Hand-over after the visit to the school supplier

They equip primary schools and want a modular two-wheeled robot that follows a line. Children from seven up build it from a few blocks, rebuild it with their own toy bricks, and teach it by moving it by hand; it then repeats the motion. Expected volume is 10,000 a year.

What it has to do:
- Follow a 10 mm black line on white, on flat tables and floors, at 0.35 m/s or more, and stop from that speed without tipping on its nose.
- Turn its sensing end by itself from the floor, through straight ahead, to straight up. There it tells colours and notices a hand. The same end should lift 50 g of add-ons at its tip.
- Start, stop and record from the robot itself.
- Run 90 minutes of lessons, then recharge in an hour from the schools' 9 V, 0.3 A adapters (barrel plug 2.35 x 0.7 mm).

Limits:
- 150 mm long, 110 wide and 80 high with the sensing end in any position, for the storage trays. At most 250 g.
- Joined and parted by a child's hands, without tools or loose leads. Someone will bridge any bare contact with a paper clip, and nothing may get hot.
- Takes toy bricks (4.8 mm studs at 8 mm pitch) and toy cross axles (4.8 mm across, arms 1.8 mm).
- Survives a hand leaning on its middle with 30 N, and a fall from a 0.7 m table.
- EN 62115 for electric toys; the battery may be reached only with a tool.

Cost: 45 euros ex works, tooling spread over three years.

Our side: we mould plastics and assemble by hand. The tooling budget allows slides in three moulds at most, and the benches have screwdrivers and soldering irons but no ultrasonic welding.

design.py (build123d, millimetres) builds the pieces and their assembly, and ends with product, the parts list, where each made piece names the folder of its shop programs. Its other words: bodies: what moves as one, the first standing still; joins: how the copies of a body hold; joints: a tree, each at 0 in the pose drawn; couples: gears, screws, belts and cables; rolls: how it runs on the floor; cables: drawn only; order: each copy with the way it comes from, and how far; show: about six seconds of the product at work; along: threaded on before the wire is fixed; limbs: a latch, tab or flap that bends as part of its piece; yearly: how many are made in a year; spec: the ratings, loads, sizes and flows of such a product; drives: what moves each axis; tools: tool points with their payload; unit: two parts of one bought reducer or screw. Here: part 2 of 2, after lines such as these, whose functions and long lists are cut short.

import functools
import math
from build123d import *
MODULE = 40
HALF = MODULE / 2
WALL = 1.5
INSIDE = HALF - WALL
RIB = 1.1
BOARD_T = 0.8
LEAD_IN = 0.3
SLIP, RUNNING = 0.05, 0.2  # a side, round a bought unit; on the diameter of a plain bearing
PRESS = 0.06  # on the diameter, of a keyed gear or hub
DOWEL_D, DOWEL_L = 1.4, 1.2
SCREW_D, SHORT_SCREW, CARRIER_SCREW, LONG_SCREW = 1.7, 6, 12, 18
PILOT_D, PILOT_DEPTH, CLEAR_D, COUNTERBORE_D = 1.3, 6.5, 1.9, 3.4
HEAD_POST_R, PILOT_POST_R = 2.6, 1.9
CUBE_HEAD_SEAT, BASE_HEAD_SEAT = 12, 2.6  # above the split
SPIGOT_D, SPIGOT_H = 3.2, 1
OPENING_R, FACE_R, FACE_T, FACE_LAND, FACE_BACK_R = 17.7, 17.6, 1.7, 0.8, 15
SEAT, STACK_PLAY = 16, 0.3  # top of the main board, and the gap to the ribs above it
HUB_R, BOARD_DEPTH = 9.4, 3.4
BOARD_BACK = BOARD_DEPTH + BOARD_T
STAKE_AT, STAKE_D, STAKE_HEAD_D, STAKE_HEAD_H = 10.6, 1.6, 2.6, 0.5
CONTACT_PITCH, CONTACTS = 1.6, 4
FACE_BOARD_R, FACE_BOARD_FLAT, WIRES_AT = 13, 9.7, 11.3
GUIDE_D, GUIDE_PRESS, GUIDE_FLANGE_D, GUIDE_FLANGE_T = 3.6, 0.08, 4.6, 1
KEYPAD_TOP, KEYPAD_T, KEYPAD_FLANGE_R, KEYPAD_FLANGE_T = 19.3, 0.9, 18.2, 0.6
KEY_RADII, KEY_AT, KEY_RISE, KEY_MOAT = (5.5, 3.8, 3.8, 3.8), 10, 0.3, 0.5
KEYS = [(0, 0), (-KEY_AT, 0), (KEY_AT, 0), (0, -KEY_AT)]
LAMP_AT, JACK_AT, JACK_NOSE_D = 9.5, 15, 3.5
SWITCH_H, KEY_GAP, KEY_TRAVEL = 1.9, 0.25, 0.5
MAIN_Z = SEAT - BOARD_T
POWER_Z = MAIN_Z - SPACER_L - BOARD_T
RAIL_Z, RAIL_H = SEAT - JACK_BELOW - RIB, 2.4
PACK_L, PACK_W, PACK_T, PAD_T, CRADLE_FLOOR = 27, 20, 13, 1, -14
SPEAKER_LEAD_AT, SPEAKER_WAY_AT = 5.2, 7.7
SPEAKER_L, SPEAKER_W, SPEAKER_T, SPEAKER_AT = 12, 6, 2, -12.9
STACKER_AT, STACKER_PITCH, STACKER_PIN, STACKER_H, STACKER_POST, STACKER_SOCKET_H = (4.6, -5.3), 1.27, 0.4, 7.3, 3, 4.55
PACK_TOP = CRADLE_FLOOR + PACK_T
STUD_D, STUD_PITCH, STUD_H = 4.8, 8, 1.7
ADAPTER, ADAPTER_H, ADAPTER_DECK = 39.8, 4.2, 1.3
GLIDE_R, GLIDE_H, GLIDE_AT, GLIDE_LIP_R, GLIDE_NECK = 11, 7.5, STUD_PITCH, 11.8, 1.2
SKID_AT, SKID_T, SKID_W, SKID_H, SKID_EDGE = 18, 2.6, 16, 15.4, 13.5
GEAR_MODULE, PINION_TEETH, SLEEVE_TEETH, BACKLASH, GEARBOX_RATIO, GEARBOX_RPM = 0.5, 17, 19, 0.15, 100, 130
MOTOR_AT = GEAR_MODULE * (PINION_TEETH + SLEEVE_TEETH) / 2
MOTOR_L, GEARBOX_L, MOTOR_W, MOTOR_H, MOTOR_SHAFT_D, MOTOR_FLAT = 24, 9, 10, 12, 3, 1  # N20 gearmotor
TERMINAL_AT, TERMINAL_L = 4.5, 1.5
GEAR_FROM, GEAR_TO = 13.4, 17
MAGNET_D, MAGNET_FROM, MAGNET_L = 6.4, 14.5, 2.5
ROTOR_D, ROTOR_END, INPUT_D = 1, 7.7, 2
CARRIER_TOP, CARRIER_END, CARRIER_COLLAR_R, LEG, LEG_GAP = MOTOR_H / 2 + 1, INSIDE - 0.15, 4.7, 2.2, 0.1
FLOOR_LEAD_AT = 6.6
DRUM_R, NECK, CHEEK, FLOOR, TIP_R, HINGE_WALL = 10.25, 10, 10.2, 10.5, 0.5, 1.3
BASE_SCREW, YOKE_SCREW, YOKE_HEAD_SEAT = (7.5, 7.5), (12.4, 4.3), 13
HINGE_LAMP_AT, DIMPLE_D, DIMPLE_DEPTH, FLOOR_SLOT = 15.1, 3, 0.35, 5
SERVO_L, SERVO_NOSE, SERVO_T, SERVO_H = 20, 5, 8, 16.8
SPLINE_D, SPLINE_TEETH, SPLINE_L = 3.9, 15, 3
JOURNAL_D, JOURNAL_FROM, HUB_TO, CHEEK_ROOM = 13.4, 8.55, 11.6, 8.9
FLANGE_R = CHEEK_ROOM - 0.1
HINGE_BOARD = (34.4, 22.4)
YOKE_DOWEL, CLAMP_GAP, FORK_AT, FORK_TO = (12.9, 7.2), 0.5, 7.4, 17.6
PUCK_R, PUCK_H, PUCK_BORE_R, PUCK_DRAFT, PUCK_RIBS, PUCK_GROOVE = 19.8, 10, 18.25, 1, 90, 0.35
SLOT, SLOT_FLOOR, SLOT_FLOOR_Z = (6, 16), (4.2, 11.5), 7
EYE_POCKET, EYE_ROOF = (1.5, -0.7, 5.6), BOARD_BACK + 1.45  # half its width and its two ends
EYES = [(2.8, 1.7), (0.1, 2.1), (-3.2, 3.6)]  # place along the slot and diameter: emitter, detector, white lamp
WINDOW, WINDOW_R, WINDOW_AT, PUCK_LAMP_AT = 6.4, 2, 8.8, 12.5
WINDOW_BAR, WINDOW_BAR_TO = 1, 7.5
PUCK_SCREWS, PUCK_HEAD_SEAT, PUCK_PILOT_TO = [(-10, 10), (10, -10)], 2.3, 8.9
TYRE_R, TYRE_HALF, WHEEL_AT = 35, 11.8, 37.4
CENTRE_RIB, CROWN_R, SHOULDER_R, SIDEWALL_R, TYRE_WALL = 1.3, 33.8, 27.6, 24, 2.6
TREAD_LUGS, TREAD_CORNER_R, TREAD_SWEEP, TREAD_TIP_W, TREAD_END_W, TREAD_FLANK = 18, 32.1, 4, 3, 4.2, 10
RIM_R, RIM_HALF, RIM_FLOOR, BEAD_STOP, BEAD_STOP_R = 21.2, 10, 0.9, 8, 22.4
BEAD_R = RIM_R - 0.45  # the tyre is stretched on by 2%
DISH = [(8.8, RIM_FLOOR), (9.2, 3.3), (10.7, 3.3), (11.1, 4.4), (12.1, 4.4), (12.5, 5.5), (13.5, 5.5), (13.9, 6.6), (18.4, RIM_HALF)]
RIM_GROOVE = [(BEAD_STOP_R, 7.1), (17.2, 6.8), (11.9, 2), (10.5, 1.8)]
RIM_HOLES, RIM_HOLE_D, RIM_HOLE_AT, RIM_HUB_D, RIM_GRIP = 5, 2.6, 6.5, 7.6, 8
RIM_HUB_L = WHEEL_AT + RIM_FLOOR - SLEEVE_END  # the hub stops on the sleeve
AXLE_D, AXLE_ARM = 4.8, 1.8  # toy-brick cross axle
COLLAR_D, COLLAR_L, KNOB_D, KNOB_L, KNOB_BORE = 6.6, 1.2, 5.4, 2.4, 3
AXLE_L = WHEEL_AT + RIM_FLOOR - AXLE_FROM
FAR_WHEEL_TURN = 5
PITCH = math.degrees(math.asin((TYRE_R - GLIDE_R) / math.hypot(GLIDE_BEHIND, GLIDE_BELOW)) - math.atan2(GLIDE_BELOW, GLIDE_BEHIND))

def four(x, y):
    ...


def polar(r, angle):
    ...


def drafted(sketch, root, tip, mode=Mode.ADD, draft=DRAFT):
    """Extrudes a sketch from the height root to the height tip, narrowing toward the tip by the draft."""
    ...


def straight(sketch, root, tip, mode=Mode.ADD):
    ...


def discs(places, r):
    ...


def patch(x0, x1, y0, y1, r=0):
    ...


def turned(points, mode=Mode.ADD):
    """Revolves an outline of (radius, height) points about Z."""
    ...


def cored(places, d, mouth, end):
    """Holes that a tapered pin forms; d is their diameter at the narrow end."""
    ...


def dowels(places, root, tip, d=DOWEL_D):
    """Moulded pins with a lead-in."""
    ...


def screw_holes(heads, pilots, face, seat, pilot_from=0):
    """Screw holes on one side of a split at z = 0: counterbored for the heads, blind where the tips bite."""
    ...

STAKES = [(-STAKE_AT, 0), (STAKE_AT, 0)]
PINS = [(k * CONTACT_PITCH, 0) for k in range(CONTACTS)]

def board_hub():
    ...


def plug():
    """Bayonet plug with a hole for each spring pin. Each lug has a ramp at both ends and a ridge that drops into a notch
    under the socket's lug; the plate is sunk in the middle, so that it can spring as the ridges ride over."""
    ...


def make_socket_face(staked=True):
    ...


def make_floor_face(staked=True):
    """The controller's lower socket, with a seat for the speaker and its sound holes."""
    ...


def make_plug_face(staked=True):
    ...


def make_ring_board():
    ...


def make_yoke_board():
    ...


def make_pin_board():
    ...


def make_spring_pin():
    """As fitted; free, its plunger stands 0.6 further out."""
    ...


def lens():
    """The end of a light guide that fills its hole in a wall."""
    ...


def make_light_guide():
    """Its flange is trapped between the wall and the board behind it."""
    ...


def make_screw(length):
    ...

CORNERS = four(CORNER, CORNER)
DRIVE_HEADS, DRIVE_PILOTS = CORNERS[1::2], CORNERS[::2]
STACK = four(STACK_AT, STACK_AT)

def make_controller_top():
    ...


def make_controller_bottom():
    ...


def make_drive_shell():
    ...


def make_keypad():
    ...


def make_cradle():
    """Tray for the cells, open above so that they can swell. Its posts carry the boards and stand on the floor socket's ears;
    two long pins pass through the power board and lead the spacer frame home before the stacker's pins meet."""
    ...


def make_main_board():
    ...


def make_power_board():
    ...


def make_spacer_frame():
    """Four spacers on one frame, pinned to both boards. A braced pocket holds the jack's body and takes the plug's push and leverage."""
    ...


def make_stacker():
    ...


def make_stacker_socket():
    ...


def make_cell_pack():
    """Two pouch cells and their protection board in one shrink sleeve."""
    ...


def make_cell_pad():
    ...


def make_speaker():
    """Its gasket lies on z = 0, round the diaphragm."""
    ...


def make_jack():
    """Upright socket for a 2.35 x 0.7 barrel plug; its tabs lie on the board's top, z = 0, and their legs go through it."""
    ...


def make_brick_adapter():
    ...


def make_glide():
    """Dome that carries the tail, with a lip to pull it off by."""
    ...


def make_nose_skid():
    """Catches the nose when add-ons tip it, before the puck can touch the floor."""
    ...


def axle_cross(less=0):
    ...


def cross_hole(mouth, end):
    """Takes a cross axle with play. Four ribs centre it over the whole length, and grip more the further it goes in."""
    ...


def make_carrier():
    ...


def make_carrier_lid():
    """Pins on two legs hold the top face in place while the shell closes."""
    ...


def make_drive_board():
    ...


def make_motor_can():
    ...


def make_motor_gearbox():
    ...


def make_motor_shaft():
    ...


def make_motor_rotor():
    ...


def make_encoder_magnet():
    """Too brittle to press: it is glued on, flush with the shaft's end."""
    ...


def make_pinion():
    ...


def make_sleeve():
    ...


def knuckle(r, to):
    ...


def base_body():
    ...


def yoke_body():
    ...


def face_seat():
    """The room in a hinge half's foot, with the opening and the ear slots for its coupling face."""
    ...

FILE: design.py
def make_base_half():
    x, y = BASE_SCREW
    deck, room = SERVO_H / 2 + SLIP, DRUM_R - HINGE_WALL
    with BuildPart() as part:
        add(base_body())
        face_seat()
        with BuildSketch() as neck:
            add(knuckle(room, FLOOR + 2))
            add(patch(x - HEAD_POST_R, x + HEAD_POST_R, y - HEAD_POST_R, HALF, HEAD_POST_R - 0.1), mode=Mode.SUBTRACT)
            add(patch(x - PILOT_POST_R, x + PILOT_POST_R, -HALF, PILOT_POST_R - y, PILOT_POST_R - 0.1), mode=Mode.SUBTRACT)
        drafted(neck.sketch, 0, deck, Mode.SUBTRACT)
        straight(discs([(0, 0)], (JOURNAL_D + RUNNING) / 2), deck, NECK, Mode.SUBTRACT)
        # Ribs that locate the servo; their stepped ends clamp the yoke's ribbon and the servo's lead against its case
        for side in (1, -1):
            drafted(patch(x - RIB / 2, x + RIB / 2, side * (SERVO_T / 2 + SLIP), side * y), deck, deck / 2)
            clamp = patch(x - RIB / 2 + 0.05, x + RIB / 2 - 0.05, side * (SERVO_T / 2 + CLAMP_GAP), side * y)
            drafted(clamp, deck / 2, 0.9)
            drafted(patch(x - RIB / 2 + 0.1, x + RIB / 2 - 0.1, side * (SERVO_T / 2 + CLAMP_GAP + 0.05), side * y), 0.9, 0.3, draft=25)
        drafted(patch(-room - 0.3, -SERVO_NOSE - SLIP, -RIB / 2, RIB / 2), deck, deck / 2)
        straight(discs([(HINGE_LAMP_AT, 0)], GUIDE_D / 2), INSIDE, HALF, Mode.SUBTRACT)
        # A spigot on one post enters the other half's post
        straight(discs([(x, y)], SPIGOT_D / 2 + 0.05), 0, SPIGOT_H + 0.1, Mode.SUBTRACT)
        dowels([(x, -y)], 0, -SPIGOT_H, SPIGOT_D)
        screw_holes([(x, y)], [(x, -y)], NECK, BASE_HEAD_SEAT, -SPIGOT_H)
    return part.part


def drum_gap():
    return patch(-MODULE, FLOOR + 0.2, -DRUM_R - 1, DRUM_R + 1)


def make_yoke_half():
    (x, y), (dowel_x, dowel_y) = YOKE_SCREW, YOKE_DOWEL
    with BuildPart() as part:
        add(yoke_body())
        face_seat()
        drafted(patch(FLOOR - 1, FLOOR + 2, -FLOOR_SLOT / 2, FLOOR_SLOT / 2), 0, INSIDE, Mode.SUBTRACT)
        drafted(discs([(x, y), (x, -y)], PILOT_POST_R + 0.2), INSIDE, 0)
        drafted(discs([(dowel_x, dowel_y), (dowel_x, -dowel_y)], DOWEL_D + 0.35), INSIDE, 0)
        dowels([(dowel_x, dowel_y)], 0, -DOWEL_L)
        straight(discs([(dowel_x, -dowel_y)], DOWEL_D / 2 + SLIP), 0, DOWEL_L + 0.2, Mode.SUBTRACT)
        drafted(knuckle(CHEEK_ROOM, FLOOR + 0.08), CHEEK, INSIDE, Mode.SUBTRACT)
        drafted(discs([(x, -y)], HEAD_POST_R + 0.1), INSIDE, HUB_TO)
        drafted(drum_gap(), 0, CHEEK, Mode.SUBTRACT)
        # Stops for the flange of the hub or the bush
        for turn in (90, 180, 270):
            drafted(Rot(0, 0, turn) * patch(JOURNAL_D / 2, CHEEK_ROOM + 0.3, -RIB / 2, RIB / 2), INSIDE, HUB_TO)
        screw_holes([(x, -y)], [(x, y)], HALF, YOKE_HEAD_SEAT)
        ball = (DIMPLE_D ** 2 / 4 + DIMPLE_DEPTH ** 2) / (2 * DIMPLE_DEPTH)
        with Locations((0, 0, HALF + ball - DIMPLE_DEPTH)):
            Sphere(ball, mode=Mode.SUBTRACT)
    return part.part


def spline(less=0):
    with BuildSketch() as sketch:
        Polygon(*[polar((SPLINE_D - less) / 2 - 0.25 * (k % 2), k * 180 / SPLINE_TEETH) for k in range(2 * SPLINE_TEETH)], align=None)
    return sketch.sketch


def journal():
    """Runs in the drum's wall; its flange closes a cheek and is keyed by the cheek's shape."""
    r = JOURNAL_D / 2
    turned([(0, JOURNAL_FROM), (r - LEAD_IN, JOURNAL_FROM), (r, JOURNAL_FROM + LEAD_IN), (r, CHEEK), (0, CHEEK)])
    flange = knuckle(FLANGE_R, FLOOR - 0.1)
    straight(flange, NECK + 0.15, HUB_TO - LEAD_IN)
    drafted(flange, HUB_TO - LEAD_IN, HUB_TO, draft=40)


def make_drive_hub():
    """Pressed on the centred servo at the nearest tooth; the servo's spare travel takes up the rest, which the hinge board stores as its zero."""
    with BuildPart() as part:
        journal()
        turned([(3.2, JOURNAL_FROM), (JOURNAL_D / 2 - 1.3, JOURNAL_FROM), (JOURNAL_D / 2 - 1.3, NECK), (3.2, NECK)], Mode.SUBTRACT)
        straight(spline(PRESS), JOURNAL_FROM, HUB_TO, Mode.SUBTRACT)
        drafted(discs([(0, 0)], SPLINE_D / 2 + 0.2), JOURNAL_FROM, JOURNAL_FROM + 0.6, Mode.SUBTRACT, draft=45)
    return part.part


def make_idle_bush():
    """Its fork grips the ribbon, so that the twist never reaches the yoke's plug."""
    with BuildPart() as part:
        journal()
        Cylinder(JOURNAL_D / 2 - 1, MODULE, mode=Mode.SUBTRACT)
        prongs = [(FORK_AT, side * (1 + CLAMP_GAP / 2)) for side in (1, -1)]
        drafted(discs(prongs, 1), HUB_TO, FORK_TO - LEAD_IN)
        drafted(discs(prongs, 0.95), FORK_TO - LEAD_IN, FORK_TO, draft=45)
    return part.part


def make_servo_case():
    with BuildPart() as part:
        straight(patch(-SERVO_NOSE, SERVO_L - SERVO_NOSE, -SERVO_T / 2, SERVO_T / 2, 0.8), -SERVO_H / 2, SERVO_H / 2)
        straight(patch(3, 5, -SERVO_T / 2 - 1.4, 0), 0, 4)  # outlet of the lead
        straight(discs([(0, 0)], SPLINE_D / 2 + 0.03), SERVO_H / 2 - 4, HALF, Mode.SUBTRACT)
    return part.part


def make_servo_output():
    with BuildPart() as part:
        straight(discs([(0, 0)], SPLINE_D / 2), SERVO_H / 2 - 3.9, JOURNAL_FROM)
        straight(spline(), JOURNAL_FROM, SERVO_H / 2 + SPLINE_L)
    return part.part


def hinge_board_outline():
    with BuildSketch() as sketch:
        RectangleRounded(*HINGE_BOARD, 1)
        add(discs(STAKES, STAKE_D / 2 + 0.05), mode=Mode.SUBTRACT)
    return sketch.sketch


def make_hinge_board():
    with BuildPart() as part:
        extrude(hinge_board_outline(), BOARD_T)
    return part.part


# ---------------------------------------------------------------- puck
def sensor_windows(grow=0):
    with BuildSketch() as sketch:
        with Locations((-WINDOW_AT, 0), (WINDOW_AT, 0)):
            RectangleRounded(WINDOW + 2 * grow, WINDOW + 2 * grow, WINDOW_R + grow)
    return sketch.sketch


def sensor_funnel():
    with BuildPart() as part:
        for (wide, long), z in ((SLOT_FLOOR, SLOT_FLOOR_Z), (SLOT, PUCK_H + 0.05)):
            with BuildSketch(Plane.XY.offset(z)):
                SlotOverall(long, wide, rotation=90)
        loft(ruled=True)
    return part.part


def make_puck_cup():
    deck = PUCK_H - WALL
    with BuildPart() as part:
        drafted(discs([(0, 0)], PUCK_R), 0, PUCK_H, draft=PUCK_DRAFT)
        fillet(part.edges().sort_by(Axis.Z)[-1], 1)
        drafted(discs([(0, 0)], PUCK_BORE_R), 0, deck, Mode.SUBTRACT, draft=PUCK_DRAFT)
        # Walls stand on the board round each lamp and detector, so that light passes between them only by way of the floor
        with BuildSketch() as baffle:
            SlotOverall(SLOT[1] + 1.4, SLOT[0] + 1.4, rotation=90)
            RectangleRounded(2 * WINDOW_AT + WINDOW + 2, WINDOW + 2, WINDOW_R + 1)
        drafted(baffle.sketch, deck, BOARD_BACK)
        drafted(sensor_windows(), PUCK_H, BOARD_BACK, Mode.SUBTRACT, draft=3)
        for side in (1, -1):
            drafted(patch(side * (WINDOW_AT - WINDOW / 2 - 0.2), side * (WINDOW_AT + WINDOW / 2 + 0.2), -WINDOW_BAR / 2, WINDOW_BAR / 2), BOARD_BACK, WINDOW_BAR_TO)
        add(sensor_funnel(), mode=Mode.SUBTRACT)
        straight(patch(-EYE_POCKET[0], *EYE_POCKET, 0.2), BOARD_BACK, EYE_ROOF, Mode.SUBTRACT)
        for y, d in EYES[:2]:
            straight(discs([(0, y)], d / 2), SLOT_FLOOR_Z, EYE_ROOF, Mode.SUBTRACT)
        drafted(discs([(0, EYES[2][0])], EYES[2][1] / 2), SLOT_FLOOR_Z, BOARD_BACK, Mode.SUBTRACT, draft=5)
        straight(discs([(0, PUCK_LAMP_AT)], GUIDE_D / 2), deck, PUCK_H, Mode.SUBTRACT)
        # Hollow toy-brick studs for add-ons, clear of the windows and inside the sweep of the puck's edge
        studs = four(STUD_PITCH, STUD_PITCH)
        dowels(studs, PUCK_H, PUCK_H + STUD_H, STUD_D)
        cored(studs, STUD_D - 1.8, PUCK_H + STUD_H, PUCK_H)
        # Bosses and rests for the board
        drafted(discs(PUCK_SCREWS, PILOT_POST_R - 0.15), deck, BOARD_BACK)
        drafted(discs([(-x, y) for x, y in PUCK_SCREWS], 0.8), deck, BOARD_BACK)
        straight(discs(PUCK_SCREWS, PILOT_D / 2), BOARD_BACK, PUCK_PILOT_TO, Mode.SUBTRACT)
        # Grooves between the grip's ribs
        with Locations(*[Rot(0, 0, k * 360 / PUCK_RIBS) * Pos(PUCK_R, 0, 0) * Rot(0, -PUCK_DRAFT, 0) for k in range(PUCK_RIBS)]):
            Box(PUCK_GROOVE * math.sqrt(2), PUCK_GROOVE * math.sqrt(2), 3 * PUCK_H, rotation=(0, 0, 45), mode=Mode.SUBTRACT)
    return part.part


def make_puck_back():
    r = PUCK_BORE_R - 0.2
    with BuildPart() as part:
        turned([(0, 0), (r, 0), (r, LEAD_IN - FACE_T), (r - LEAD_IN, -FACE_T), (0, -FACE_T)])
        plug()
        board_hub()
        straight(discs(PUCK_SCREWS, HEAD_POST_R + 0.2), -FACE_T, -BOARD_DEPTH)
        cored(PUCK_SCREWS, COUNTERBORE_D, 0, -PUCK_HEAD_SEAT)
        straight(discs(PUCK_SCREWS, CLEAR_D / 2), 0, -BOARD_DEPTH, Mode.SUBTRACT)
    return part.part


def make_puck_guide():
    """Its flange runs down to the board and hoods the lamps, so that it can't be pushed in."""
    foot = BOARD_BACK + 0.15 - PUCK_H
    with BuildPart() as part:
        add(lens())
        drafted(discs([(0, 0)], GUIDE_FLANGE_D / 2), -WALL, foot)
        straight(discs([(0, 0)], 1.2), foot, foot + 0.7, Mode.SUBTRACT)
    return part.part


def sensor_board_outline():
    with BuildSketch() as sketch:
        Circle(PUCK_BORE_R - 0.5)
        add(discs(PUCK_SCREWS, CLEAR_D / 2), mode=Mode.SUBTRACT)
    return sketch.sketch


def make_sensor_board():
    with BuildPart() as part:
        extrude(sensor_board_outline(), BOARD_T)
    return part.part


# ---------------------------------------------------------------- wheels
def tread_lug():
    """One curved lug on the +z side; its flanks spread toward the carcass."""
    root = SHOULDER_R - 1
    with BuildPart() as band:
        with BuildSketch(Plane.XZ):
            with BuildLine():
                ThreePointArc((TYRE_R - 0.5, 0), (TYRE_R - 1.1, TYRE_HALF / 2), (TREAD_CORNER_R, TYRE_HALF))
                Polyline((TREAD_CORNER_R, TYRE_HALF), (SHOULDER_R - 0.4, TYRE_HALF), (SHOULDER_R + 1, TYRE_HALF - 3), (CROWN_R - 1, 0), (TYRE_R - 0.5, 0))
            make_face()
        revolve(axis=Axis.Z)
    with BuildPart() as part:
        for r in (root, TYRE_R):
            spread = (TREAD_CORNER_R - r) * math.tan(math.radians(TREAD_FLANK))
            stations = [(TREAD_SWEEP, TREAD_TIP_W, CENTRE_RIB - 0.4), (TREAD_SWEEP / 3, (TREAD_TIP_W + TREAD_END_W) / 2, TYRE_HALF / 2 + 0.4), (0, TREAD_END_W, TYRE_HALF + 0.2)]
            flanks = [[(y + side * (wide / 2 + spread), z) for y, wide, z in stations] for side in (1, -1)]
            with BuildSketch(Plane.YZ.offset(r)):
                with BuildLine():
                    for flank in flanks:
                        ThreePointArc(*flank)
                    for end in (0, 2):
                        Line(flanks[0][end], flanks[1][end])
                make_face()
        loft(ruled=True)
        add(band.part, mode=Mode.INTERSECT)
    return part.part


def make_tyre():
    inner = TYRE_HALF - TYRE_WALL
    with BuildPart() as part:
        with BuildSketch(Plane.XZ):
            with BuildLine():
                Polyline((CROWN_R - TYRE_WALL, 0), (TYRE_R, 0), (TYRE_R, CENTRE_RIB - 0.1), (CROWN_R, CENTRE_RIB))
                ThreePointArc((CROWN_R, CENTRE_RIB), (32.8, 5.6), (30.6, 9.6))
                ThreePointArc((30.6, 9.6), (29.3, 11.1), (SHOULDER_R, TYRE_HALF))
                Polyline((SHOULDER_R, TYRE_HALF), (SIDEWALL_R, TYRE_HALF), (BEAD_R, RIM_HALF), (BEAD_R, BEAD_STOP),
                         (BEAD_STOP_R + 0.3, BEAD_STOP), (SIDEWALL_R + 0.6, inner), (SHOULDER_R - 0.6, inner))
                ThreePointArc((SHOULDER_R - 0.6, inner), (30.1, 5.2), (CROWN_R - TYRE_WALL, 0))
            make_face()
            mirror(about=Plane.XZ)
        revolve(axis=Axis.Z)
        lug = tread_lug()
        with PolarLocations(0, TREAD_LUGS):
            add([lug, Rot(0, 0, 180 / TREAD_LUGS) * lug.mirror(Plane.XY)])
        with BuildSketch() as pockets:
            with PolarLocations(TREAD_CORNER_R - 2.3, TREAD_LUGS):
                Polygon((-1.5, -1.5), (1.2, -1), (1.2, 1), (-1.5, 1.5), align=None)
        for side, turn in ((1, 0), (-1, 180 / TREAD_LUGS)):
            drafted(Rot(0, 0, turn) * pockets.sketch, side * TYRE_HALF, side * (TYRE_HALF - 1.2), Mode.SUBTRACT, draft=8)
    return part.part


def make_rim():
    side = DISH + [(RIM_R - LEAD_IN, RIM_HALF), (RIM_R, RIM_HALF - LEAD_IN), (RIM_R, BEAD_STOP), (BEAD_STOP_R, BEAD_STOP)] + RIM_GROOVE
    web, hub_end = -RIM_FLOOR, RIM_FLOOR - RIM_HUB_L
    with BuildPart() as part:
        turned([(0, RIM_FLOOR)] + side + [(r, -z) for r, z in side[::-1]] + [(RIM_HUB_D / 2, web), (RIM_HUB_D / 2 - 0.15, hub_end), (0, hub_end)])
        straight(discs([polar(RIM_HOLE_AT, (k + 0.5) * 360 / RIM_HOLES) for k in range(RIM_HOLES)], RIM_HOLE_D / 2), web, RIM_FLOOR, Mode.SUBTRACT)
        cross_hole(RIM_FLOOR, RIM_FLOOR - RIM_GRIP)
        drafted(axle_cross(-1.5 * RUNNING), hub_end, RIM_FLOOR - RIM_GRIP, Mode.SUBTRACT)
    return part.part


def make_axle():
    """Its head bears on the rim's floor at z = 0."""
    end = COLLAR_L + KNOB_L
    with BuildPart() as part:
        straight(axle_cross(), 0, -AXLE_L)
        turned([(AXLE_D / 2 - 0.7, -AXLE_L), (AXLE_D / 2 + 0.1, -AXLE_L), (AXLE_D / 2 + 0.1, 0.8 - AXLE_L)], Mode.SUBTRACT)
        turned([(0, 0), (COLLAR_D / 2, 0), (COLLAR_D / 2, COLLAR_L - 0.2), (KNOB_D / 2, COLLAR_L), (KNOB_D / 2, end - LEAD_IN), (KNOB_D / 2 - LEAD_IN, end),
                (KNOB_BORE / 2, end), (KNOB_BORE / 2 - 0.05, COLLAR_L), (0, COLLAR_L)])
    return part.part


# ---------------------------------------------------------------- places
LEAN = Rot(-PITCH, 0, 0)
DRIVE = Pos(0, 0, TYRE_R) * LEAN
CONTROLLER = DRIVE * Pos(0, MODULE, 0)
HINGE = DRIVE * Pos(0, -MODULE, 0)
X, Y, Z = Vector(1, 0, 0), Vector(0, 1, 0), Vector(0, 0, 1)
FLIP, ABOUT = Rot(0, 180, 0), Rot(0, 0, 180)


def facing(module, out, wires):
    """A coupling face of a module: z looks out of it, y toward its board's leads."""
    return module * Location(Plane(out * HALF, wires.cross(out), out))


RED_SOCKETS = [facing(CONTROLLER, *way) for way in ((-Z, Y), (-Y, Z), (X, Z), (-X, Z), (Y, -Z))]  # floor, front, left, right, rear
SOCKETS = [facing(DRIVE, -Z, Y), facing(DRIVE, -Y, Z), facing(DRIVE, Z, -X), facing(HINGE, -Z, -X)]  # floor, front, top; yoke
PLUGS = [facing(DRIVE, Y, Z), facing(HINGE, Y, -Z)]
PUCK = HINGE * Pos(0, 0, -HALF) * Rot(180, 0, 0)
PUCK_BACK = PUCK * Rot(180, 0, 90)
ALONG_X = Location(Plane((0, 0, 0), Y, X))
SIDES = [DRIVE * ALONG_X, DRIVE * ABOUT * ALONG_X]  # left, right: z runs out along the axle
MOTORS = [side * Pos(-MOTOR_AT, 0, 0) for side in SIDES]
SPINS = [SIDES[0], SIDES[1] * Rot(0, 0, FAR_WHEEL_TURN)]
PINIONS = [MOTORS[0], MOTORS[1] * Rot(0, 0, -FAR_WHEEL_TURN * SLEEVE_TEETH / PINION_TEETH)]
BASES = [HINGE * Location(Plane((0, 0, 0), Y, out)) for out in (X, -X)]
YOKES = [HINGE * Location(Plane((0, 0, 0), -Z, out)) for out in (X, -X)]
SHELLS = [DRIVE * FLIP, DRIVE]
BEHIND = Pos(0, 0, -BOARD_BACK)

# Keyed JST ACH sockets, plugged from above: the middle of each mouth, from the module's centre, and the way from pin 1 along the row
SOCKET_PITCH, SOCKET_H = 1.2, 1.4
POWER_SOCKETS = {"front": (-3.8, -11.6, 0), "left": (11.6, 2.6, 90), "right": (-11.6, 0, 270), "floor": (-4.4, 9.4, 180), "rear": (-2.4, -0.9, 0),
                 "pack": (3.1, 9.4, 180), "speaker": (5.5, -12.2, 90)}
MOTOR_SOCKETS = {"left": (-14.3, -9.9, 0), "right": (14.3, 9.9, 180)}
DRIVE_SOCKETS = {"front": (0, -10.6, 0), "rear": (-1.4, 10.6, 180), "top": (-8.6, 0, 90), "floor": (FLOOR_LEAD_AT, 10.6, 180)}
HINGE_SOCKETS = {"yoke": (3, 7.4, 270), "servo": (-3, -7.4, 90)}  # x and z
WIRE, WIRE_PITCH, BUNDLE_PITCH, BEND_R = 0.6, 1.5, 0.7, 1.8  # AWG 28
BUS_CORES = ["black", "red", "yellow", "white"]  # ground, bus, data, clock
FACE_BACK = HALF - BOARD_BACK


def run(body, at, corners, r=BEND_R):
    """Points and directions along a lead that is bent to the radius r at each corner."""
    corners = [(at * Pos(c)).position for c in corners]
    ways = [(b - a).normalized() for a, b in zip(corners, corners[1:])]
    points = [(corners[0], ways[0])]
    for corner, a, b in zip(corners[1:], ways, ways[1:]):
        half = math.radians(a.get_angle(b)) / 2
        points += [(corner - a * r * math.tan(half), a), (corner + (b - a).normalized() * r * (1 / math.cos(half) - 1), (a + b).normalized()), (corner + b * r * math.tan(half), b)]
    points.append((corners[-1], ways[-1]))
    kept = [p for k, p in enumerate(points) if k in (0, len(points) - 1) or min((p[0] - points[k - 1][0]).length, (p[0] - points[-1][0]).length) > 0.3]
    return [(body, [round(v, 3) for v in p], [round(v, 4) for v in way]) for p, way in kept]


def cores(corners, colours, rows):
    """Colour and corners of each core of a flat lead; rows are the steps from core to core at each corner."""
    return [(colour, [Vector(c) + row * (n - (len(colours) - 1) / 2) for c, row in zip(corners, rows)]) for n, colour in enumerate(colours)]


def wire(colour, through):
    return {"d": WIRE, "finish": f"{colour} plastic", "through": through}


def ribbon(at, corners, turn, pitch=WIRE_PITCH, colours=BUS_CORES):
    """An untwisted lead from its terminals, at this pitch, to a socket of this turn."""
    row = Vector(*polar(1, turn))
    rows = [row * step for step in [pitch] * 2 + [BUNDLE_PITCH] * (len(corners) - 4) + [SOCKET_PITCH] * 2]
    return [wire(colour, run("frame", at, core)) for colour, core in cores(corners, colours, rows)]


def into(socket, level, ahead=2.1):
    """The last corner of a lead, in front of its socket's mouth, and the mouth."""
    x, y, turn = socket
    dx, dy = polar(ahead, turn - 90)
    return [(x + dx, y + dy, level), (x, y, level)]


def controller_leads():
    level, drop, duct, over = POWER_Z + BOARD_T + SOCKET_H / 2, FACE_BACK - 2.1, 13.5, RAIL_Z - 1.6
    (floor_x, floor_y, _), (rear_x, rear_y, _), (pack_x, pack_y, _), (_, speaker_y, _) = (POWER_SOCKETS[name] for name in ("floor", "rear", "pack", "speaker"))

    def lead(name, corners, ahead=2.1, *more):
        return ribbon(CONTROLLER, corners + into(POWER_SOCKETS[name], level, ahead), POWER_SOCKETS[name][2], *more)

    cables = [core for name, x, y in (("front", 0, -1), ("left", 1, 0), ("right", -1, 0)) for core in lead(name, [(x * r, y * r, WIRES_AT) for r in (FACE_BACK, drop)])]
    cables += lead("floor", [(0, WIRES_AT, -FACE_BACK), (0, WIRES_AT, -10), (floor_x, floor_y + 2.6, -1)], 2.6)
    cables += lead("rear", [(0, FACE_BACK, -WIRES_AT), (0, duct, -WIRES_AT), (-0.4, duct, over), (rear_x, rear_y - 2.1, over)])
    cables += lead("pack", [(pack_x, y, PACK_TOP - 3) for y in (PACK_W / 2, pack_y + 2.8)], 2.8, SOCKET_PITCH, ["red", "black", "white"])
    speaker = [(SPEAKER_LEAD_AT, SPEAKER_AT, z) for z in (FACE_T + SPEAKER_T - HALF, -9)] + [(SPEAKER_WAY_AT, speaker_y, -1)]
    return cables + lead("speaker", speaker, 2.2, 1, ["red", "black"])


def drive_leads():
    level, notch = CARRIER_TOP + BOARD_T + SOCKET_H / 2, 14.7
    ways = {name: [(0, y * FACE_BACK, WIRES_AT), (0, y * 14.6, WIRES_AT), *into(DRIVE_SOCKETS[name], level, 1.2)] for name, y in (("front", -1), ("rear", 1))}
    top, floor = into(DRIVE_SOCKETS["top"], level), into(DRIVE_SOCKETS["floor"], level, notch - DRIVE_SOCKETS["floor"][1])
    ways["top"] = [(-WIRES_AT, 0, FACE_BACK), (-WIRES_AT, 0, 13.4), (top[0][0], 0, 13.4), *top]
    ways["floor"] = [(0, WIRES_AT, -FACE_BACK), (0, WIRES_AT, -14), (FLOOR_LEAD_AT, notch, -8.8), (FLOOR_LEAD_AT, notch, 5.5), *floor]
    cables = [core for name, corners in ways.items() for core in ribbon(DRIVE, corners, DRIVE_SOCKETS[name][2])]
    # The motors' leads leave their terminals sideways, outside the magnets' hoods
    (x, y, _), tab, out = MOTOR_SOCKETS["right"], MOTOR_L / 2 + TERMINAL_L - 0.3, MOTOR_AT + MOTOR_W / 2 + 0.2
    for at in (DRIVE, DRIVE * ABOUT):
        for z, lane, pin, colour in ((TERMINAL_AT, tab + 0.4, -0.5, "red"), (-TERMINAL_AT, tab + 1.1, 0.5, "black")):
            corners = [(tab, MOTOR_AT + 0.75, z), (lane, out, z), (lane, out, level), (x + pin * SOCKET_PITCH, y + 1.2, level), (x + pin * SOCKET_PITCH, y, level)]
            cables.append(wire(colour, run("frame", at, corners)))
    return cables


def hinge_leads():
    level, beside, lane, fork = FACE_BACK - SOCKET_H / 2, (SERVO_T + WIRE) / 2, 2.2, FORK_TO - 1.8
    (x, z, _), (servo_x, servo_z, _) = HINGE_SOCKETS["yoke"], HINGE_SOCKETS["servo"]
    servo = [(lane, 5, -beside), (lane, 11.8, -beside), (servo_x + 3, level, servo_z), (servo_x, level, servo_z)]
    fixed = [(x, level, z), (x - 3, level, z), (-lane, 11.8, beside), (-lane, 0, beside), (-9.4, 0, beside), (-11.6, 0, 0), (-13, 0, 0)]
    moving = [(-13.6, 0, 0), (-fork, 0, 0), (-fork, 0, 2 - FORK_AT), (-fork, 0, -FLOOR), (-fork, 0, -level), (-WIRES_AT, 0, -level)]
    rows = [-Z * SOCKET_PITCH] * 2 + [row * BUNDLE_PITCH for row in (X, X - Y, -Y, -Y, -Y, -Y, -Y, X, X)] + [-Y * SOCKET_PITCH] * 2
    return [wire(colour, run("frame", HINGE, core)) for colour, core in cores(servo, ["brown", "red", "orange", "white"], [X * BUNDLE_PITCH] * 2 + [Z * SOCKET_PITCH] * 2)] + [
        wire(colour, run("frame", HINGE, core[:len(fixed)]) + run("yoke", HINGE, core[len(fixed):])) for colour, core in cores(fixed + moving, BUS_CORES, rows)]


def named(piece, *numbers):
    return [f"{piece}-{n}" for n in numbers]


def spot(at, *place):
    return [round(v, 6) for v in (at * Pos(*place)).position]


def put(copies, way=None, travel=45):
    """A step of the assembly; way is along the body's own axes."""
    step = {"put": [copies] if isinstance(copies, str) else copies}
    return step | {"from": spot(LEAN, *way), "travel": travel} if way else step


def group(name, *steps):
    return {"group": name, "steps": list(steps)}


def twist_on(name, at, way):
    return put(name, way, 10) | {"turn": {"at": spot(at, 0, 0, 0), "axis": spot(LEAN, *way), "angle": 45}}


def outward(at):
    return Plane(LEAN.inverse() * at).z_dir


if __name__ == "__main__":
    socket_face, plug_face, ring_board, pin, guide = make_socket_face(), make_plug_face(), make_ring_board(), make_spring_pin(), make_light_guide()
    screw, long_screw = make_screw(SHORT_SCREW), make_screw(LONG_SCREW)
    shell, pinion, sleeve, magnet = make_drive_shell(), make_pinion(), make_sleeve(), make_encoder_magnet()
    can, rotor, gearbox, shaft = make_motor_can(), make_motor_rotor(), make_motor_gearbox(), make_motor_shaft()
    base_half, yoke_half, tyre, rim, axle = make_base_half(), make_yoke_half(), make_tyre(), make_rim(), make_axle()
    assembly = Compound(children=[
        CONTROLLER * FLIP * make_controller_bottom(),  # Controller bottom-1
        CONTROLLER * make_controller_top(),  # Controller top-1
        RED_SOCKETS[0] * make_floor_face(),  # Floor socket face-1
        *[at * socket_face for at in RED_SOCKETS[1:]],  # Red socket face
        *[at * socket_face for at in SOCKETS],  # Socket face
        *[at * BEHIND * ring_board for at in RED_SOCKETS + SOCKETS[:3]],  # Ring board
        SOCKETS[3] * BEHIND * make_yoke_board(),  # Yoke board-1
        *[at * plug_face for at in PLUGS],  # Plug face
        PLUGS[0] * BEHIND * make_pin_board(),  # Pin board-1
        *[at * Pos(x, y, -BOARD_DEPTH) * pin for at in PLUGS + [PUCK_BACK] for x, y in PINS],  # Spring pin
        CONTROLLER * make_cradle(),  # Cell cradle-1
        CONTROLLER * Pos(0, 0, CRADLE_FLOOR) * make_cell_pack(),  # Cell pack-1
        CONTROLLER * Pos(0, 0, PACK_TOP) * make_cell_pad(),  # Cell pad-1
        CONTROLLER * Pos(0, SPEAKER_AT, FACE_T - HALF) * make_speaker(),  # Speaker-1
        CONTROLLER * Pos(0, 0, POWER_Z) * make_power_board(),  # Power board-1
        CONTROLLER * Pos(*STACKER_AT, POWER_Z + BOARD_T) * make_stacker(),  # Board stacker-1
        CONTROLLER * make_spacer_frame(),  # Spacer frame-1
        CONTROLLER * Pos(0, 0, MAIN_Z) * make_main_board(),  # Main board-1
        CONTROLLER * Pos(*STACKER_AT, MAIN_Z) * FLIP * make_stacker_socket(),  # Stacker socket-1
        CONTROLLER * Pos(0, JACK_AT, SEAT) * make_jack(),  # Charging jack-1
        CONTROLLER * Pos(0, 0, KEYPAD_TOP) * make_keypad(),  # Keypad-1
        CONTROLLER * Pos(0, LAMP_AT, KEYPAD_TOP) * guide,  # Light guide-1
        *[CONTROLLER * Pos(x, y, SEAT) * long_screw for x, y in STACK],  # Long screw
        *[CONTROLLER * FLIP * Pos(x, y, CUBE_HEAD_SEAT) * long_screw for x, y in CORNERS],  # Long screw

        CONTROLLER * Pos(0, 0, -HALF - ADAPTER_H) * make_brick_adapter(),  # Brick adapter-1
        CONTROLLER * Pos(0, GLIDE_AT, -HALF - ADAPTER_H) * FLIP * make_glide(),  # Tail glide-1
        DRIVE * Pos(0, 0, -HALF - SKID_H) * make_nose_skid(),  # Nose skid-1
        *[at * shell for at in SHELLS],  # Drive shell
        DRIVE * FLIP * make_carrier(),  # Motor carrier-1
        DRIVE * make_carrier_lid(),  # Carrier lid-1
        *[at * can for at in MOTORS],  # Motor can
        *[at * rotor for at in MOTORS],  # Motor rotor
        *[at * gearbox for at in MOTORS],  # Gearbox case
        *[at * shaft for at in PINIONS],  # Gearbox shaft
        *[at * pinion for at in PINIONS],  # Pinion
        *[at * Pos(0, 0, -MAGNET_FROM) * magnet for at in MOTORS],  # Encoder magnet
        SPINS[0] * sleeve,  # Blue sleeve-1
        SPINS[1] * sleeve,  # Red sleeve-1
        DRIVE * Pos(0, 0, CARRIER_TOP) * make_drive_board(),  # Drive board-1
        DRIVE * Pos(0, 0, CARRIER_TOP + BOARD_T) * make_screw(CARRIER_SCREW),  # Carrier screw-1
        *[at * Pos(x, y, CUBE_HEAD_SEAT) * long_screw for at in SHELLS for x, y in DRIVE_HEADS],  # Long screw
        *[at * base_half for at in BASES],  # Base half
        PLUGS[1] * Pos(0, 0, -BOARD_DEPTH) * Rot(180, 0, 0) * make_hinge_board(),  # Hinge board-1
        *[at * Pos(HINGE_LAMP_AT, 0, HALF) * guide for at in BASES],  # Light guide
        BASES[0] * make_servo_case(),  # Servo case-1
        YOKES[0] * make_servo_output(),  # Servo output-1
        *[at * Pos(*BASE_SCREW, BASE_HEAD_SEAT) * screw for at in BASES],  # Screw
        YOKES[0] * make_drive_hub(),  # Drive hub-1
        YOKES[1] * make_idle_bush(),  # Idle bush-1
        *[at * yoke_half for at in YOKES],  # Yoke half
        *[at * Pos(YOKE_SCREW[0], -YOKE_SCREW[1], YOKE_HEAD_SEAT) * long_screw for at in YOKES],  # Long screw
        PUCK * make_puck_cup(),  # Puck cup-1
        PUCK_BACK * make_puck_back(),  # Puck back-1
        PUCK * Pos(0, 0, BOARD_DEPTH) * make_sensor_board(),  # Sensor board-1
        PUCK * Pos(0, PUCK_LAMP_AT, PUCK_H) * make_puck_guide(),  # Puck light guide-1
        *[PUCK_BACK * Pos(x, y, -PUCK_HEAD_SEAT) * screw for x, y in PUCK_SCREWS],  # Screw
        *[at * Pos(0, 0, WHEEL_AT) * rim for at in SPINS],  # Rim
        *[at * Pos(0, 0, WHEEL_AT) * tyre for at in SPINS],  # Tyre
        *[at * Pos(0, 0, WHEEL_AT + RIM_FLOOR) * axle for at in SPINS],  # Axle
    ])


def made(folder, material, finish, **more):
    return {"folder": folder, "material": material, "finish": finish, **more}


WHITE, RED, BLACK = "#f4f4f4 plastic", "#e8452f plastic", "#1b1b1b plastic"
GEARMOTOR = (f"DC motor N20 6 V 0.35 A with {GEARBOX_RATIO}:1 spur gearbox, {GEARBOX_RPM} rpm, 0.073 Nm at stall, "
             f"ordered with a short D-shaft {MOTOR_SHAFT_D} x {GEAR_TO - MOTOR_L / 2:g} and a rear shaft {ROTOR_D} x {MAGNET_FROM + MAGNET_L - MOTOR_L / 2:g}")
SERVO = "metal-gear micro servo 20 x 8 x 16.8, 7.4 V 0.3 A, 0.2 Nm, 270 deg, with potentiometer lead and JST ACH plug"
RING_BOARDS = named("Ring board", *range(1, 9)) + ["Yoke board-1"]
FACES = ["Floor socket face-1"] + named("Red socket face", 1, 2, 3, 4) + named("Socket face", 1, 2, 3, 4)
PIN_SETS = [named("Spring pin", *range(first, first + CONTACTS)) for first in (1, 5, 9)]
PIN_BOARDS = ["Pin board-1", "Hinge board-1", "Sensor board-1"]
WHEELS = [("left", 1, "Blue sleeve-1", X), ("right", 2, "Red sleeve-1", -X)]
MOTOR_PARTS = ["Motor can", "Motor rotor", "Gearbox case", "Gearbox shaft"]

product = {
    "name": "Modular two-wheeled line-following robot",
    "yearly": 10000,
    "pieces": {
        "Controller bottom": made("controller_bottom", "ABS", RED),
        "Controller top": made("controller_top", "ABS", RED),
        "Floor socket face": made("floor_face", "PC", RED, set=True),
        "Red socket face": made("socket_face", "PC", RED, set=True),
        "Socket face": made("socket_face", "PC", WHITE, set=True),
        "Plug face": made("plug_face", "PC", WHITE, set=True),
        "Ring board": made("ring_board", "FR4", "black plastic"),
        "Yoke board": made("yoke_board", "FR4", "black plastic"),
        "Pin board": made("pin_board", "FR4", "green plastic"),
        "Cell cradle": made("cell_cradle", "ABS", BLACK),
        "Cell pad": made("cell_pad", "foam", "black rubber"),
        "Power board": made("power_board", "FR4", "green plastic"),
        "Spacer frame": made("spacer_frame", "ABS", BLACK),
        "Main board": made("main_board", "FR4", "green plastic"),
        "Keypad": made("keypad", "silicone", "#e9e9ec plastic"),
        "Light guide": made("light_guide", "PC", "clear"),
        "Brick adapter": made("brick_adapter", "ABS", WHITE),
        "Tail glide": made("tail_glide", "acetal (POM)", WHITE),
        "Nose skid": made("nose_skid", "acetal (POM)", WHITE),
        "Drive shell": made("drive_shell", "ABS", WHITE),
        "Motor carrier": made("motor_carrier", "ABS", WHITE),
        "Carrier lid": made("carrier_lid", "ABS", WHITE),
        "Pinion": made("pinion", "PA6", "#ece6d2 plastic"),
        "Blue sleeve": made("output_sleeve", "acetal (POM)", "#2a62c9 plastic"),
        "Red sleeve": made("output_sleeve", "acetal (POM)", RED),
        "Drive board": made("drive_board", "FR4", "green plastic"),
        "Base half": made("base_half", "ABS", WHITE),
        "Hinge board": made("hinge_board", "FR4", "green plastic"),
        "Drive hub": made("drive_hub", "acetal (POM)", WHITE),
        "Idle bush": made("idle_bush", "acetal (POM)", WHITE),
        "Yoke half": made("yoke_half", "ABS", WHITE),
        "Puck cup": made("puck_cup", "ABS", "#262626 plastic"),
        "Puck back": made("puck_back", "PC", "#262626 plastic"),
        "Puck light guide": made("puck_guide", "PC", "clear"),
        "Sensor board": made("sensor_board", "FR4", "black plastic"),
        "Rim": made("rim", "ABS", "#8c8c8c plastic"),
        "Tyre": made("tyre", "TPE", "black rubber"),
        "Axle": made("axle", "acetal (POM)", BLACK),
        "Screw": {"bought": f"TAPPING {SCREW_D}x{SHORT_SCREW}"},
        "Long screw": {"bought": f"TAPPING {SCREW_D}x{LONG_SCREW}"},
        "Carrier screw": {"bought": f"TAPPING {SCREW_D}x{CARRIER_SCREW}"},
        "Spring pin": {"bought": "spring-loaded contact pin, gold plated, 2 A, 7.4 free, 0.6 N at 6.8", "material": "brass C360", "finish": "gold", "grams": 0.04},
        "Cell pack": {"bought": "lithium-ion battery pack 2S of matched 602025 pouch cells, 27 x 20 x 13, 7.4 V 250 mAh, 5C, charge 2C, "
                                "with protection and balancing of each cell, thermistor between the cells and JST ACH lead", "finish": "blue plastic", "grams": 13},
        "Speaker": {"bought": "micro speaker 12 x 6 x 2, 32 ohm 0.1 W, with adhesive gasket and JST ACH lead", "finish": "black plastic", "grams": 0.5},
        "Board stacker": {"bought": "board stacker pin header 2 x 5, pitch 1.27, body 7.3, post 3, surface mount, 1 A", "finish": "black plastic", "grams": 0.3},
        "Stacker socket": {"bought": "socket strip connector 2 x 5, pitch 1.27, 4.55 high, surface mount, 1 A", "finish": "black plastic", "grams": 0.2},
        "Charging jack": {"bought": "DC jack 2.35 x 0.7, upright, with through-hole legs, 12 V 1 A", "finish": "black plastic", "grams": 0.4},
        "Motor can": {"bought": GEARMOTOR, "finish": "zinc steel", "grams": 5.7},
        "Motor rotor": {"bought": GEARMOTOR, "finish": "steel", "grams": 0.2},
        "Gearbox case": {"bought": GEARMOTOR, "finish": "brass", "grams": 3.6},
        "Gearbox shaft": {"bought": GEARMOTOR, "finish": "steel", "grams": 0.6},
        "Encoder magnet": {"bought": "four-pole bonded neodymium encoder ring 6.4 x 1 x 2.5", "finish": "dark grey plastic", "grams": 0.45},
        "Servo case": {"bought": SERVO, "finish": "black plastic", "grams": 6},
        "Servo output": {"bought": SERVO, "finish": "brass", "grams": 0.6},
    },
    "bodies": {
        "frame": named("Drive shell", 1, 2),
        "yoke": [*named("Yoke half", 1, 2), "Drive hub-1", "Idle bush-1", "Servo output-1", "Socket face-4", "Yoke board-1", *named("Long screw", 13, 14),
                 "Puck cup-1", "Puck back-1", "Sensor board-1", "Puck light guide-1", *named("Screw", 3, 4), *PIN_SETS[2]],
        **{f"{side} wheel": [sleeve, f"Axle-{n}", f"Rim-{n}", f"Tyre-{n}"] for side, n, sleeve, _ in WHEELS},
        **{f"{side} pinion": [f"Gearbox shaft-{n}", f"Pinion-{n}"] for side, n, *_ in WHEELS},
        **{f"{side} rotor": [f"Motor rotor-{n}", f"Encoder magnet-{n}"] for side, n, *_ in WHEELS},
    },
    "joins": [
        *[[face, board, "stake"] for face, board in zip(FACES, RING_BOARDS)],
        ["Plug face-1", "Pin board-1", "stake"], ["Plug face-2", "Hinge board-1", "stake"],
        *[[pin, board, "solder"] for board, pins in zip(PIN_BOARDS, PIN_SETS) for pin in pins],
        ["Charging jack-1", "Main board-1", "solder"], ["Stacker socket-1", "Main board-1", "solder"], ["Board stacker-1", "Power board-1", "solder"],
        ["Cell pack-1", "Cell cradle-1", "glue"], ["Cell pad-1", "Cell pack-1", "glue"], ["Speaker-1", "Floor socket face-1", "glue"],
        *[[f"Light guide-{n}", host, "press"] for n, host in enumerate(["Keypad-1", "Base half-1", "Base half-2"], 1)], ["Puck light guide-1", "Puck cup-1", "press"],
        ["Brick adapter-1", "Floor socket face-1", "press"], ["Tail glide-1", "Brick adapter-1", "press"], ["Nose skid-1", "Socket face-1", "press"], ["Drive hub-1", "Servo output-1", "press"],
        ["Plug face-1", "Red socket face-1", "snap"], ["Plug face-2", "Socket face-2", "snap"], ["Puck back-1", "Socket face-4", "snap"],
        *[[f"{a}-{n}", f"{b}-{n}", "press"] for n in (1, 2) for a, b in (("Pinion", "Gearbox shaft"), ("Axle", "Rim"))],
        *[[f"Encoder magnet-{n}", f"Motor rotor-{n}", "glue"] for n in (1, 2)],
        *[[f"Axle-{n}", sleeve, "press"] for _, n, sleeve, _ in WHEELS],
        *[[f"Tyre-{n}", f"Rim-{n}", "press"] for n in (1, 2)],  # the beads are stretched over the rim's stops
    ],
    "joints": [
        *[{"name": f"{side} wheel", "type": "hinge", "on": "frame", "moves": f"{side} wheel", "at": spot(DRIVE, out.X * INSIDE, 0, 0), "axis": [1, 0, 0]} for side, _, _, out in WHEELS],
        *[{"name": f"{side} {part}", "type": "hinge", "on": "frame", "moves": f"{side} {part}", "at": spot(DRIVE, out.X * along, -out.X * MOTOR_AT, 0), "axis": [1, 0, 0]}
          for side, _, _, out in WHEELS for part, along in (("pinion", MOTOR_L / 2), ("rotor", -MOTOR_L / 2))],
        {"name": "hinge", "type": "hinge", "on": "frame", "moves": "yoke", "at": spot(HINGE, 0, 0, 0), "axis": [-1, 0, 0], "range": [0, 180]},
    ],
    "couples": [
        *[{"follows": f"{side} pinion", "drive": f"{side} wheel", "ratio": -SLEEVE_TEETH / PINION_TEETH, "between": [f"Pinion-{n}", sleeve]} for side, n, sleeve, _ in WHEELS],
        *[{"follows": f"{side} rotor", "drive": f"{side} pinion", "ratio": GEARBOX_RATIO, "between": [f"Motor rotor-{n}", f"Gearbox shaft-{n}"], "unit": True} for side, n, *_ in WHEELS],
    ],
    "limbs": [{"name": f"{name} key", "of": "Keypad-1", "box": [[x - r, y - r, SEAT - KEYPAD_TOP + SWITCH_H], [x + r, y + r, KEY_RISE + 0.1]],
               "at": spot(CONTROLLER, x, y - r, KEYPAD_TOP - KEYPAD_T), "axis": [-1, 0, 0], "range": [0, math.degrees(KEY_TRAVEL / r)]}
              for name, (x, y), r in zip(("play", "plus", "minus", "record"), KEYS, [radius - KEY_MOAT for radius in KEY_RADII])],
    "drives": [
        *[{"joint": f"{side} wheel", "by": [f"Motor can-{n}", f"Motor rotor-{n}"], "rated": 0.02, "peak": 0.078, "speed": round(6 * GEARBOX_RPM * PINION_TEETH / SLEEVE_TEETH)}
          for side, n, *_ in WHEELS],
        {"joint": "hinge", "by": ["Servo case-1", "Servo output-1"], "rated": 0.06, "peak": 0.2, "speed": 240},
    ],
    "tools": [{"on": "Puck cup-1", "at": spot(PUCK, 0, 0, PUCK_H), "payload_kg": 0.05}],
    "rolls": {"along": [0, -1, 0], "wheels": [["left wheel", "Tyre-1"], ["right wheel", "Tyre-2"]]},
    # Rails
    #   9 V 0.3 A    adapter > charging jack > fuse, reverse-polarity transistor and clamp > board stacker > BQ24005 charger, which reads the pack's thermistor > 0.5 A fuse > pack
    #   7.4 V 1.25 A pack, protected and balanced > bus switch, and through the same fuse and the board stacker to the main board
    #   7.4 V 1.2 A  bus: TPS25961 switch, which starts softly and limits the current > AWG 28 ribbons on 1.5 A plugs > hard-gold rings and 2 A spring pins
    #                > drive cube > hinge > puck. With all three drives stalled at 8.4 V it carries at most 2 x 0.36 + 0.34 + 0.07 = 1.13 A
    #   3.3 V        a regulator on each module's board, under 0.1 A
    # Loads and inputs
    #   wheel motors   DRV8411 on the drive board, which limits each to 0.36 A, a red and a black wire; it is switched off after 1 s without an encoder pulse
    #                  an SMF8V5A clamp beside it takes what the motors give back when the wheels are spun by hand
    #   encoders       two Hall latches over each magnet, on the drive board
    #   servo          pulse from the hinge board, 0.3 A, potentiometer read back on the fourth core of its lead
    #   puck sensors   on the sensor board, fed by the ribbon through the idle bush
    #   speaker        transistor on the main board > board stacker > two-core lead from the power board
    #   data lines     a clamp, a resistor and a blocking transistor in front of each processor's pin; the pull-ups go off with the bus
    # The top face's and the yoke's leads are cut 10 longer, so that their plugs can be pressed with the face lifted; that slack is not drawn
    # The yoke's ribbon has a plug at each end; it is clamped in the base and in the idle bush's fork, and twists between them
    "cables": controller_leads() + drive_leads() + hinge_leads(),
    "order": [
        *[group(f"socket {n}", put(face), put(board, -outward(at), 8)) for n, (face, board, at) in enumerate(zip(FACES, RING_BOARDS, RED_SOCKETS + SOCKETS), 1)],
        *[group(f"pins {n}", put(board), put(pins, way, 10)) for n, (board, pins, way) in enumerate(zip(PIN_BOARDS, PIN_SETS, (Y, Y, Z)), 1)],
        *[group(f"plug {n}", put(f"Plug face-{n}"), put(f"@pins {n}", -Y, 12)) for n in (1, 2)],
        group("power board", put("Power board-1"), put("Board stacker-1", Z, 10)),
        group("main board", put("Main board-1"), put("Stacker socket-1", -Z, 10), put("Charging jack-1", Z, 10), put("Spacer frame-1", -Z, 20)),
        group("keypad", put("Keypad-1"), put("Light guide-1", -Z, 8)),
        group("pack", put("Cell cradle-1"), put("Cell pack-1", Z), put("Cell pad-1", Z)),
        # In both cubes the side faces go in after the boards, so that their ribbons come down onto the sockets and nothing passes them
        put("Controller bottom-1"), put("@socket 1", Z), put("Speaker-1", Z), put("@pack", Z), put("@power board", Z),
        *[put(f"@socket {n}", Z) for n in range(2, 6)], put("@main board", Z), put(named("Long screw", 1, 2, 3, 4), Z),
        put("@keypad", Z), put("Controller top-1", Z),
        put(named("Long screw", 5, 6, 7, 8), -Z),
        *[group(f"{side} motor", put([f"{part}-{n}" for part in MOTOR_PARTS]), put(f"Pinion-{n}", out, 8), put(f"Encoder magnet-{n}", -out, 8), put(sleeve, out, 15))
          for side, n, sleeve, out in WHEELS],
        group("gearbox", put("Motor carrier-1"), put("@left motor", Z), put("@right motor", Z), put("Carrier lid-1", Z), put("Drive board-1", Z), put("Carrier screw-1", Z)),
        group("drive cube", put("Drive shell-1"), put("@socket 6", Z), put("@gearbox", Z), put("@socket 7", Z), put("@plug 1", Z), put("@socket 8", Z),
              put("Drive shell-2", Z), put(named("Long screw", 9, 10), -Z), put(named("Long screw", 11, 12), Z)),
        group("right base", put("Base half-2"), put("Light guide-3", X, 25)),
        group("hinge", put("Base half-1"), put("Light guide-2", -X, 25), put(["Servo case-1", "Servo output-1"], -X), put("@plug 2", -X), put("@right base", -X),
              put("Screw-1", X), put("Screw-2", -X), put("Drive hub-1", X), put("Idle bush-1", -X), put("Yoke half-1", X), put("@socket 9", -X),
              put("Yoke half-2", -X), put("Long screw-13", X), put("Long screw-14", -X)),
        group("puck", put("Puck cup-1"), put("Puck light guide-1", Z, 15), put("@pins 3", Z, 15), put("Puck back-1", Z, 15), put(named("Screw", 3, 4), Z, 15)),
        twist_on("@drive cube", DRIVE, -Y), twist_on("@hinge", DRIVE, -Y), twist_on("@puck", HINGE, -Z),
        put("Brick adapter-1", -Z, 10), put("Tail glide-1", -Z, 10), put("Nose skid-1", -Z, 10),
        *[group(f"{side} wheel", put(f"Rim-{n}"), put(f"Tyre-{n}", out, 25), put(f"Axle-{n}", out, 40)) for side, n, _, out in WHEELS],
        *[put(f"@{side} wheel", out, 15) for side, _, _, out in WHEELS],
    ],
    "show": [{"move": {"play key": 5}, "seconds": 0.3}, {"move": {"play key": 0}, "seconds": 0.3}, {"move": {"roll": 130}, "seconds": 1.6},
             {"move": {"hinge": 90}, "seconds": 0.8}, {"move": {"hinge": 180}, "seconds": 0.8},
             {"move": {"roll": 0, "hinge": 90}, "seconds": 1.6}, {"move": {"hinge": 0}, "seconds": 0.8}, {"light": True, "seconds": 0.6}],
    "spec": {"size": [2 * (WHEEL_AT + TYRE_HALF), 3 * MODULE + MODULE * math.sin(math.radians(PITCH)), 2 * TYRE_R], "grams": 223,
             "volts": 7.4, "run_hours": 1.5},
}
